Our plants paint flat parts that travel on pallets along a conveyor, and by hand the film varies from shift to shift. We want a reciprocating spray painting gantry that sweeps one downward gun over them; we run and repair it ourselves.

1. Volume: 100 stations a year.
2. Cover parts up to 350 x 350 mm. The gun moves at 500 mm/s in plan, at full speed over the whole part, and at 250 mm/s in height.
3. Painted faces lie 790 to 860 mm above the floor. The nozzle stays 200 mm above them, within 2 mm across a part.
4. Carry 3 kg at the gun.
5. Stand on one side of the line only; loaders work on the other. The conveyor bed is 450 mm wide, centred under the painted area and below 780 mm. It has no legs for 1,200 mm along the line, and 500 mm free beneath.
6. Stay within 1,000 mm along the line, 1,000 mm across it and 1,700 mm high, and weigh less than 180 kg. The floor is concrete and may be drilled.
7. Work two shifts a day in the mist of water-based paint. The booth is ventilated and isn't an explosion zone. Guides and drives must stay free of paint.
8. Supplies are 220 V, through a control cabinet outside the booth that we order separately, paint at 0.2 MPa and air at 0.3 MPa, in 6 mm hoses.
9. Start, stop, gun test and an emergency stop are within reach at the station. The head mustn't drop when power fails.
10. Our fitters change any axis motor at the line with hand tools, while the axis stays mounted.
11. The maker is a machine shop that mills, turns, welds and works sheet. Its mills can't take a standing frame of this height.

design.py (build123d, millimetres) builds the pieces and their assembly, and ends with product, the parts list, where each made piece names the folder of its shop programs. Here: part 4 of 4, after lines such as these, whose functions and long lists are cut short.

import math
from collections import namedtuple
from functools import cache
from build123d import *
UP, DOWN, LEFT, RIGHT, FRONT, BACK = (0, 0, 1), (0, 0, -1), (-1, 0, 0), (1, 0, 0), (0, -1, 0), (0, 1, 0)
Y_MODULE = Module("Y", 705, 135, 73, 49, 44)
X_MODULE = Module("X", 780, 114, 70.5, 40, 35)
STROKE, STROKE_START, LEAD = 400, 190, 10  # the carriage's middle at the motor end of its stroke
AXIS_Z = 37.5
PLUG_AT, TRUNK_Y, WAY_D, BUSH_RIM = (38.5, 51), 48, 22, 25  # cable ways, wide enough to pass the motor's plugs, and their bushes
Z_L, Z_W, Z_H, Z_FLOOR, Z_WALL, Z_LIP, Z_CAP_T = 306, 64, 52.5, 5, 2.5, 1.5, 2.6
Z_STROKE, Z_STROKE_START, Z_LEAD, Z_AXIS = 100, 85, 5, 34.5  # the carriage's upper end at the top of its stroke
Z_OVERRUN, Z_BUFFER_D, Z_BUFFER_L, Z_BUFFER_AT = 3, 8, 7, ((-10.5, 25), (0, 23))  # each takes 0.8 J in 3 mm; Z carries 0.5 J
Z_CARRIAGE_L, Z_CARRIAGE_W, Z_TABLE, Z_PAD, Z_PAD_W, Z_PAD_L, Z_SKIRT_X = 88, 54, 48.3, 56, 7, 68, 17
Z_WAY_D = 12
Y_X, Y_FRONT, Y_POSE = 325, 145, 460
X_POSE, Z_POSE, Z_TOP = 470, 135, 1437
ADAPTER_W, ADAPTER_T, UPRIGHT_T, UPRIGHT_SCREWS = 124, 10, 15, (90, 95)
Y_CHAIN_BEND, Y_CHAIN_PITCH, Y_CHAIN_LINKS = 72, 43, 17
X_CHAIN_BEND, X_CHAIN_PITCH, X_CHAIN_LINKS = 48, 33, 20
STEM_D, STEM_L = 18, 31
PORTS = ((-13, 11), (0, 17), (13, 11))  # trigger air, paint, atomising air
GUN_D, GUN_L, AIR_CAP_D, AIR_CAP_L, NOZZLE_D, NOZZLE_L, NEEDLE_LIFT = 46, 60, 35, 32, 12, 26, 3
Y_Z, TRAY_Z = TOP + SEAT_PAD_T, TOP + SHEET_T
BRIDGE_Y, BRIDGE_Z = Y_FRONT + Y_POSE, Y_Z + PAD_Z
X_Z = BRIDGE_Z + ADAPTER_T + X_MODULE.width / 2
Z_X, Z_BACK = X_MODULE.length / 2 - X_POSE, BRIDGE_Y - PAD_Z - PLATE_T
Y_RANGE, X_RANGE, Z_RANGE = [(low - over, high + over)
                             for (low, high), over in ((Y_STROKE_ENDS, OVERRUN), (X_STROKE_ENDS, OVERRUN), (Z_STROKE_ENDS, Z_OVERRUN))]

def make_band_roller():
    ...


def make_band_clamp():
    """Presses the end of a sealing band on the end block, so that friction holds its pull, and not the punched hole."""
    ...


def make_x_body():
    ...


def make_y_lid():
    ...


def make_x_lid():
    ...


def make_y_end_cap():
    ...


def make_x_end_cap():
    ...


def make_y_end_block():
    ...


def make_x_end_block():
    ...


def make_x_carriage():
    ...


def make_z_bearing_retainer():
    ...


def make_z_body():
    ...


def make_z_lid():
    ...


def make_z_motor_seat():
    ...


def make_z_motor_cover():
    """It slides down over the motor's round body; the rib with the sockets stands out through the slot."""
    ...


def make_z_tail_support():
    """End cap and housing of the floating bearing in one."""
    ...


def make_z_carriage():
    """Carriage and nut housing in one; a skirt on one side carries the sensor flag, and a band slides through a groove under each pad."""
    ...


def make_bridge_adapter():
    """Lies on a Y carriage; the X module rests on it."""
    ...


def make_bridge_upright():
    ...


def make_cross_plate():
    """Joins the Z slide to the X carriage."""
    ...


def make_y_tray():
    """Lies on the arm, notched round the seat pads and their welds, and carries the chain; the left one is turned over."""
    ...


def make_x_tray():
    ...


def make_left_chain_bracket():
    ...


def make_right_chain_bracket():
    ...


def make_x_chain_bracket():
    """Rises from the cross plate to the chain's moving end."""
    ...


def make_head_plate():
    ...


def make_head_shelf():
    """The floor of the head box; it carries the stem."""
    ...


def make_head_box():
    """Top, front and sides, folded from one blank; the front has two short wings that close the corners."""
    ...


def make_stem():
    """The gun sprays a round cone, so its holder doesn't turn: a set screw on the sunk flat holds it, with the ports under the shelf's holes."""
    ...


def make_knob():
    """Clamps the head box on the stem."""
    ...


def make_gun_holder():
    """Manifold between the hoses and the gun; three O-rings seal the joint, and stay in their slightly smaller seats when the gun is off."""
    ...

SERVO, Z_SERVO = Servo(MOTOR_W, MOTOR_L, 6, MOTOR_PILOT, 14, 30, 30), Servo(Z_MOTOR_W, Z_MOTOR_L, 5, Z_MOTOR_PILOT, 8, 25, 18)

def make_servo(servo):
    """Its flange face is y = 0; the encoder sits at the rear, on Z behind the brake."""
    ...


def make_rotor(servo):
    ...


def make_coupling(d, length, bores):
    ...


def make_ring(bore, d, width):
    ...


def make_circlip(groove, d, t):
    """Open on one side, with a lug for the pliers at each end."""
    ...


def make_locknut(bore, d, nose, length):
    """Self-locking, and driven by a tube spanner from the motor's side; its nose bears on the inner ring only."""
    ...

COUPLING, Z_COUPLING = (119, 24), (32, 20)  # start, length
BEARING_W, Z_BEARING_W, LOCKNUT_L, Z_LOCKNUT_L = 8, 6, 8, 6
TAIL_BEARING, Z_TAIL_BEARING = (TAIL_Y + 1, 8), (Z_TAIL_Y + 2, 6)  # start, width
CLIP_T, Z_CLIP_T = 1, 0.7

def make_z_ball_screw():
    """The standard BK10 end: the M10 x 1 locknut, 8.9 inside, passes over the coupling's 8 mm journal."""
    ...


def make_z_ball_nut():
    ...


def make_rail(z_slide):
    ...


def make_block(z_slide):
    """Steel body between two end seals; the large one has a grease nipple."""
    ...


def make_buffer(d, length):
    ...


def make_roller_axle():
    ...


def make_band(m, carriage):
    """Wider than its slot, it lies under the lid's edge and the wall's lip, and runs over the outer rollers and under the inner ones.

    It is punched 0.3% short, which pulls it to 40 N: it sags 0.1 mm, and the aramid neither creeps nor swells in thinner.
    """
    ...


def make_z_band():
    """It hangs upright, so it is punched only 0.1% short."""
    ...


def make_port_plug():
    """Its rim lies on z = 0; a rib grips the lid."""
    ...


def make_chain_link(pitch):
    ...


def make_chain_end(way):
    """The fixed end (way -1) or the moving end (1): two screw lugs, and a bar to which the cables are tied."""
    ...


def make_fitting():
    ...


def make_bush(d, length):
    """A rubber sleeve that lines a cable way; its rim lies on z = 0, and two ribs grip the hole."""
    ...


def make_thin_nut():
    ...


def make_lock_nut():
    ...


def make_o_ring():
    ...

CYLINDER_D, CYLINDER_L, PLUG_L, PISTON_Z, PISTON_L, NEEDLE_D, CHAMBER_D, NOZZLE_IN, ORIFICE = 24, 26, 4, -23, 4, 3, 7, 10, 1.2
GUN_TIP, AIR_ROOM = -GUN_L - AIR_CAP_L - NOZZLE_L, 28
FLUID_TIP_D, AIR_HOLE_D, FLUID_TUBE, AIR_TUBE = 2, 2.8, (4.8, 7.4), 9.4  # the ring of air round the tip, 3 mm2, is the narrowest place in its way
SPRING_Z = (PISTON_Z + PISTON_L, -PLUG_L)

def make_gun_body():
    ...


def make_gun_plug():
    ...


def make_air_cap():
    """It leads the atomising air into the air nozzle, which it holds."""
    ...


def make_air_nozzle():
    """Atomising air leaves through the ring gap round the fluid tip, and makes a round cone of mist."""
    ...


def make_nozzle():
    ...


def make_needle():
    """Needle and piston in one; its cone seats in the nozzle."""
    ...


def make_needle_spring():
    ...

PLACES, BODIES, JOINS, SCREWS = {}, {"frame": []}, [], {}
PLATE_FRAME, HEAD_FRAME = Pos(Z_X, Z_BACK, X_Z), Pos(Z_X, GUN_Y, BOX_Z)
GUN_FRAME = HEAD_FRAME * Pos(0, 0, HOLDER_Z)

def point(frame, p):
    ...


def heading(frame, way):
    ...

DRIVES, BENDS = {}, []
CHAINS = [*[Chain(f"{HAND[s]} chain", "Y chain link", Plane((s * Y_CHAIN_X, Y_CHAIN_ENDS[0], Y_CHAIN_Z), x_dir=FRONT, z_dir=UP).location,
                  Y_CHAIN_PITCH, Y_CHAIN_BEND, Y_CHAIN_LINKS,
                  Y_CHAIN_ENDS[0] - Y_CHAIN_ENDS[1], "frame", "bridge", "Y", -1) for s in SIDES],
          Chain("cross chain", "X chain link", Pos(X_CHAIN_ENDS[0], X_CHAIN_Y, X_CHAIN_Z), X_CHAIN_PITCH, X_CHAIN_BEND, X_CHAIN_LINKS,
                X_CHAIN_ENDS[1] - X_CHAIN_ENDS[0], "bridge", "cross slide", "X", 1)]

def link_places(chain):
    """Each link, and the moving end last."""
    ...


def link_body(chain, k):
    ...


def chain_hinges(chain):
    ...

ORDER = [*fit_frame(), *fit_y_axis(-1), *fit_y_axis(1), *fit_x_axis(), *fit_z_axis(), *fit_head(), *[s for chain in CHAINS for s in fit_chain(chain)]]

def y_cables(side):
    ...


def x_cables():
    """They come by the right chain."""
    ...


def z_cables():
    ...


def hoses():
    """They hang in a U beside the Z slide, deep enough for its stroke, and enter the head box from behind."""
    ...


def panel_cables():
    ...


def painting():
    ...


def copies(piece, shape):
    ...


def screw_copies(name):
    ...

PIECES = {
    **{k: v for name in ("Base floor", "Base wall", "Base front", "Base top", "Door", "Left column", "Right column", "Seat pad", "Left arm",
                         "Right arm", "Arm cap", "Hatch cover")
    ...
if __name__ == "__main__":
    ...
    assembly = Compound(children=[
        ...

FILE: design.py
        *copies("Band roller", make_band_roller()),  # Band roller
        *copies("Roller axle", make_roller_axle()),  # Roller axle
        *copies("Y end block", make_y_end_block()),  # Y end block
        *copies("Y end cap", make_y_end_cap()),  # Y end cap
        *copies("Y sealing band", make_band(Y_MODULE, Y_POSE)),  # Y sealing band
        *copies("Band clamp", make_band_clamp()),  # Band clamp
        *copies("Y lid", make_y_lid()),  # Y lid
        *copies("Y tray", make_y_tray()),  # Y tray
        *copies("Bridge adapter", make_bridge_adapter()),  # Bridge adapter
        *copies("Bridge upright", make_bridge_upright()),  # Bridge upright
        *copies("X body", make_x_body()),  # X body
        *copies("X carriage", make_x_carriage()),  # X carriage
        *copies("X end block", make_x_end_block()),  # X end block
        *copies("X end cap", make_x_end_cap()),  # X end cap
        *copies("X sealing band", make_band(X_MODULE, X_POSE)),  # X sealing band
        *copies("X lid", make_x_lid()),  # X lid
        *copies("Left chain bracket", make_left_chain_bracket()),  # Left chain bracket
        *copies("Right chain bracket", make_right_chain_bracket()),  # Right chain bracket
        *copies("Long bush", make_bush(WAY_D, UPRIGHT_T + 1)),  # Long bush
        *copies("X tray", make_x_tray()),  # X tray
        *copies("Cross plate", make_cross_plate()),  # Cross plate
        *copies("X chain bracket", make_x_chain_bracket()),  # X chain bracket
        *copies("Z carriage", make_z_carriage()),  # Z carriage
        *copies("Z motor seat", make_z_motor_seat()),  # Z motor seat
        *copies("Z tail support", make_z_tail_support()),  # Z tail support
        *copies("Z ball screw", make_z_ball_screw()),  # Z ball screw
        *copies("Z ball nut", make_z_ball_nut()),  # Z ball nut
        *copies("Z circlip", make_circlip(5.7, 8.3, Z_CLIP_T)),  # Z circlip
        *copies("Z servo motor", make_servo(Z_SERVO)),  # Z servo motor
        *copies("Z servo rotor", make_rotor(Z_SERVO)),  # Z servo rotor
        *copies("Z body", make_z_body()),  # Z body
        *copies("Z coupling", make_coupling(19, Z_COUPLING[1], (8, 8))),  # Z coupling
        *copies("Z buffer", make_buffer(Z_BUFFER_D, Z_BUFFER_L)),  # Z buffer
        *copies("Z bush", make_bush(Z_WAY_D, Z_FLOOR - 1)),  # Z bush
        *copies("Z rail", make_rail(True)),  # Z rail
        *copies("Z guide block", make_block(True)),  # Z guide block
        *copies("Z thrust bearing outer ring", make_ring(14.6, 22, Z_BEARING_W)),  # Z thrust bearing outer ring
        *copies("Z thrust bearing inner ring", make_ring(10, 14, Z_BEARING_W)),  # Z thrust bearing inner ring
        *copies("Z bearing retainer", make_z_bearing_retainer()),  # Z bearing retainer
        *copies("Z tail bearing outer ring", make_ring(12.4, 17, Z_TAIL_BEARING[1])),  # Z tail bearing outer ring
        *copies("Z tail bearing inner ring", make_ring(6, 12, Z_TAIL_BEARING[1])),  # Z tail bearing inner ring
        *copies("Z locknut", make_locknut(10, 16, 13.8, Z_LOCKNUT_L)),  # Z locknut
        *copies("Z motor cover", make_z_motor_cover()),  # Z motor cover
        *copies("Z sealing band", make_z_band()),  # Z sealing band
        *copies("Z lid", make_z_lid()),  # Z lid
        *copies("Port plug", make_port_plug()),  # Port plug
        *copies("Head plate", make_head_plate()),  # Head plate
        *copies("Head shelf", make_head_shelf()),  # Head shelf
        *copies("Gun body", make_gun_body()),  # Gun body
        *copies("Gun plug", make_gun_plug()),  # Gun plug
        *copies("Air cap", make_air_cap()),  # Air cap
        *copies("Air nozzle", make_air_nozzle()),  # Air nozzle
        *copies("Nozzle", make_nozzle()),  # Nozzle
        *copies("Needle", make_needle()),  # Needle
        *copies("Needle spring", make_needle_spring()),  # Needle spring
        *copies("Gun holder", make_gun_holder()),  # Gun holder
        *copies("O-ring", make_o_ring()),  # O-ring
        *copies("Hose fitting", make_fitting()),  # Hose fitting
        *copies("Stem", make_stem()),  # Stem
        *copies("Stem nut", make_thin_nut()),  # Stem nut
        *copies("Head box", make_head_box()),  # Head box
        *copies("Knob", make_knob()),  # Knob
        *copies("Chain fixed end", make_chain_end(-1)),  # Chain fixed end
        *copies("Lock nut M4", make_lock_nut()),  # Lock nut M4
        *copies("Chain moving end", make_chain_end(1)),  # Chain moving end
        *copies("Y chain link", make_chain_link(Y_CHAIN_PITCH)),  # Y chain link
        *copies("X chain link", make_chain_link(X_CHAIN_PITCH)),  # X chain link
        *screw_copies("Button screw M3x5"),  # Button screw M3x5
        *screw_copies("Button screw M3x6"),  # Button screw M3x6
        *screw_copies("Button screw M3x8"),  # Button screw M3x8
        *screw_copies("Button screw M4x6"),  # Button screw M4x6
        *screw_copies("Button screw M4x8"),  # Button screw M4x8
        *screw_copies("Button screw M4x12"),  # Button screw M4x12
        *screw_copies("Cap screw M3x6"),  # Cap screw M3x6
        *screw_copies("Cap screw M3x10"),  # Cap screw M3x10
        *screw_copies("Cap screw M4x10"),  # Cap screw M4x10
        *screw_copies("Cap screw M4x12"),  # Cap screw M4x12
        *screw_copies("Cap screw M4x16"),  # Cap screw M4x16
        *screw_copies("Cap screw M4x30"),  # Cap screw M4x30
        *screw_copies("Cap screw M4x35"),  # Cap screw M4x35
        *screw_copies("Cap screw M5x12"),  # Cap screw M5x12
        *screw_copies("Cap screw M5x14"),  # Cap screw M5x14
        *screw_copies("Cap screw M5x20"),  # Cap screw M5x20
        *screw_copies("Cap screw M6x12"),  # Cap screw M6x12
        *screw_copies("Cap screw M6x20"),  # Cap screw M6x20
        *screw_copies("Set screw M3x5"),  # Set screw M3x5
        *screw_copies("Set screw M5x10"),  # Set screw M5x10
        *screw_copies("Sunk screw M3x8"),  # Sunk screw M3x8
        *screw_copies("Sunk screw M3x10"),  # Sunk screw M3x10
        *screw_copies("Sunk screw M4x12"),  # Sunk screw M4x12
        *screw_copies("Sunk screw M4x16"),  # Sunk screw M4x16
        *screw_copies("Sunk screw M5x12"),  # Sunk screw M5x12
        *screw_copies("Sunk screw M5x16"),  # Sunk screw M5x16
        *screw_copies("Sunk screw M6x20"),  # Sunk screw M6x20
    ])

    product = {
        "name": "Reciprocating spray painting gantry",
        "yearly": 100,
        "pieces": PIECES,
        "bodies": BODIES,
        "joins": JOINS,  # the welds are MIG seams
        # On the milled pads the left Y module is clocked parallel to the right one within 0.05, in its screw holes; the X module's holes take up their spacing.
        "joints": [
            {"name": "Y", "type": "slide", "on": "frame", "moves": "bridge", "at": [Y_X, BRIDGE_Y, Y_Z + AXIS_Z], "axis": BACK, "range": Y_RANGE},
            {"name": "X", "type": "slide", "on": "bridge", "moves": "cross slide", "at": [Z_X, BRIDGE_Y - AXIS_Z, X_Z], "axis": RIGHT,
             "range": X_RANGE},
            {"name": "Z", "type": "slide", "on": "cross slide", "moves": "head", "at": [Z_X, Z_BACK - Z_AXIS, Z_TOP - Z_POSE - Z_CARRIAGE_L / 2],
             "axis": UP, "range": Z_RANGE},
            {"name": "needle", "type": "slide", "on": "head", "moves": "needle", "at": point(GUN_FRAME, (0, 0, PISTON_Z)), "axis": UP,
             "range": [0, NEEDLE_LIFT]},
            *[{"name": f"{name} screw", "type": "hinge", "on": drive["on"], "moves": f"{name} screw", "at": drive["at"],
               "axis": {"X": RIGHT, "Y": BACK, "Z": UP}[name[-1]]}
              for name, drive in DRIVES.items()],
            *[hinge for chain in CHAINS for hinge in chain_hinges(chain)],
        ],
        "stops": [*[{"joint": name[-1], "at": at, "between": pair}
                    for name, ends in (("left Y", Y_RANGE), ("X", X_RANGE[::-1]), ("Z", Z_RANGE[::-1]))
                    for at, pair in zip(ends, DRIVES[name]["ends"])],
                  {"joint": "needle", "at": 0, "between": ["Needle-1", "Nozzle-1"]},
                  {"joint": "needle", "at": NEEDLE_LIFT, "between": ["Needle-1", "Gun plug-1"]}],
        "loops": [{"between": [link_body(chain, chain.count - 1), chain.moving], "at": link_places(chain)[-1].position,
                   "axis": heading(chain.frame, FRONT)} for chain in CHAINS],
        "couples": [{"follows": f"{name} screw", "drive": name[-1], "ratio": -360 / (Z_LEAD if name == "Z" else LEAD), "between": drive["screw"],
                     "unit": True}
                    for name, drive in DRIVES.items()],
        # Thrust = 2 pi x torque x 0.9 / lead. Y has two motors, one in each module, which the controller keeps in step.
        "drives": [*[{"joint": name[-1], "by": DRIVES[name]["motor"], "rated": 700, "peak": 2100, "speed": 500}
                     for name in ("left Y", "right Y", "X")],
                   {"joint": "Z", "by": DRIVES["Z"]["motor"], "rated": 360, "peak": 1070, "speed": 250, "brake": True},
                   {"joint": "needle", "by": ["Gun body-1", "Needle-1"], "rated": 130, "peak": 130, "speed": 100}],
        "tools": [{"on": "Nozzle-1", "at": point(GUN_FRAME, (0, 0, GUN_TIP)), "payload_kg": 3}],
        "springs": [{"copy": "Needle spring-1", "from": ["needle", point(GUN_FRAME, (0, 0, SPRING_Z[0]))],
                     "to": ["head", point(GUN_FRAME, (0, 0, SPRING_Z[1]))]}],
        "bends": BENDS,

        # The cabinet outside the booth (220 V AC, 2 kVA) holds the drives, controller, 24 V supply, safety relay and solenoid valves.
        # Reset, automatic start and a second emergency stop are on its door; the column's start, stop and gun-test buttons serve for setting up.
        # Motor rail, 220 V three-phase from four drives: left Y, right Y and X 2.8 A (8.4 A peak), Z 1.1 A (3.3 A peak);
        # each by a 6 mm cable, 4 x 0.75 mm2 with earth, to its motor plug. Each drive has its breaker, and cuts its motor off at overload.
        # Encoder rail, 5 V 0.2 A from each drive: a 5.5 mm shielded cable to each encoder plug.
        # Control rail, 24 V 4 A, fused: Z brake 0.3 A from the Z drive's brake output, by a 4.5 mm cable, 2 x 0.5 mm2, to the brake plug;
        # twelve sensors of 15 mA, each by its lead to the module's splitter and on by a 4 mm cable to three controller inputs;
        # screen 0.1 A with its serial pair; three buttons with lamps, and the emergency stop's two channels, by 4 mm cables.
        # Either emergency stop, or the booth's door switch, opens the safety relay: it takes the torque off all drives, sets the Z brake and vents the gun.
        # A limit sensor brakes its axis at peak thrust within 3.5 mm, 2 ms of delay included; the buffers stand 5 mm beyond it.
        # Left socket: left Y, Z and buttons. Right socket: right Y, X, screen and the frame's earth wire. Each cable's cores are drawn as one
        # In each socket the motor cores lie at one end, and a row of empty cavities parts them from the 24 V and encoder cores.
        # Earth: the frame at its stud; each module through its motor's earth core and masked seats; the gun through its antistatic hoses.
        # Unions: trigger air 0.3 MPa; paint 0.2 MPa; atomising air 0.3 MPa, which leaves 0.2 in the air cap at 90 l/min.
        "cables": [*y_cables(-1), *y_cables(1), *x_cables(), *z_cables(), *hoses(), *panel_cables()],
        "order": ORDER,
        "show": painting(),
        "stands": False,
        "mounted": ["Base floor-1"],  # its centre of mass lies behind the base: it is carried by slings under both arms until its four anchors are tight
        "carries": [{"on": ["Gun holder-1"], "newtons": 30}],
        "spec": {"grams": 155000,
                 "volts": 220,
                 "flows": [{"of": "paint", "bar": 2, "in": point(HEAD_FRAME, (*PORTS[1], 2 - STEM_L)), "out": point(GUN_FRAME, (0, 0, GUN_TIP + 0.5)),
                            "open": {"needle": NEEDLE_LIFT}, "shut": {"needle": 0}, "bore": 1},
                           {"of": "air", "bar": 2, "in": point(HEAD_FRAME, (*PORTS[2], 2 - STEM_L)),
                            "out": point(GUN_FRAME, ((FLUID_TIP_D + AIR_HOLE_D) / 4, 0, GUN_TIP + 0.6))}]},
    }
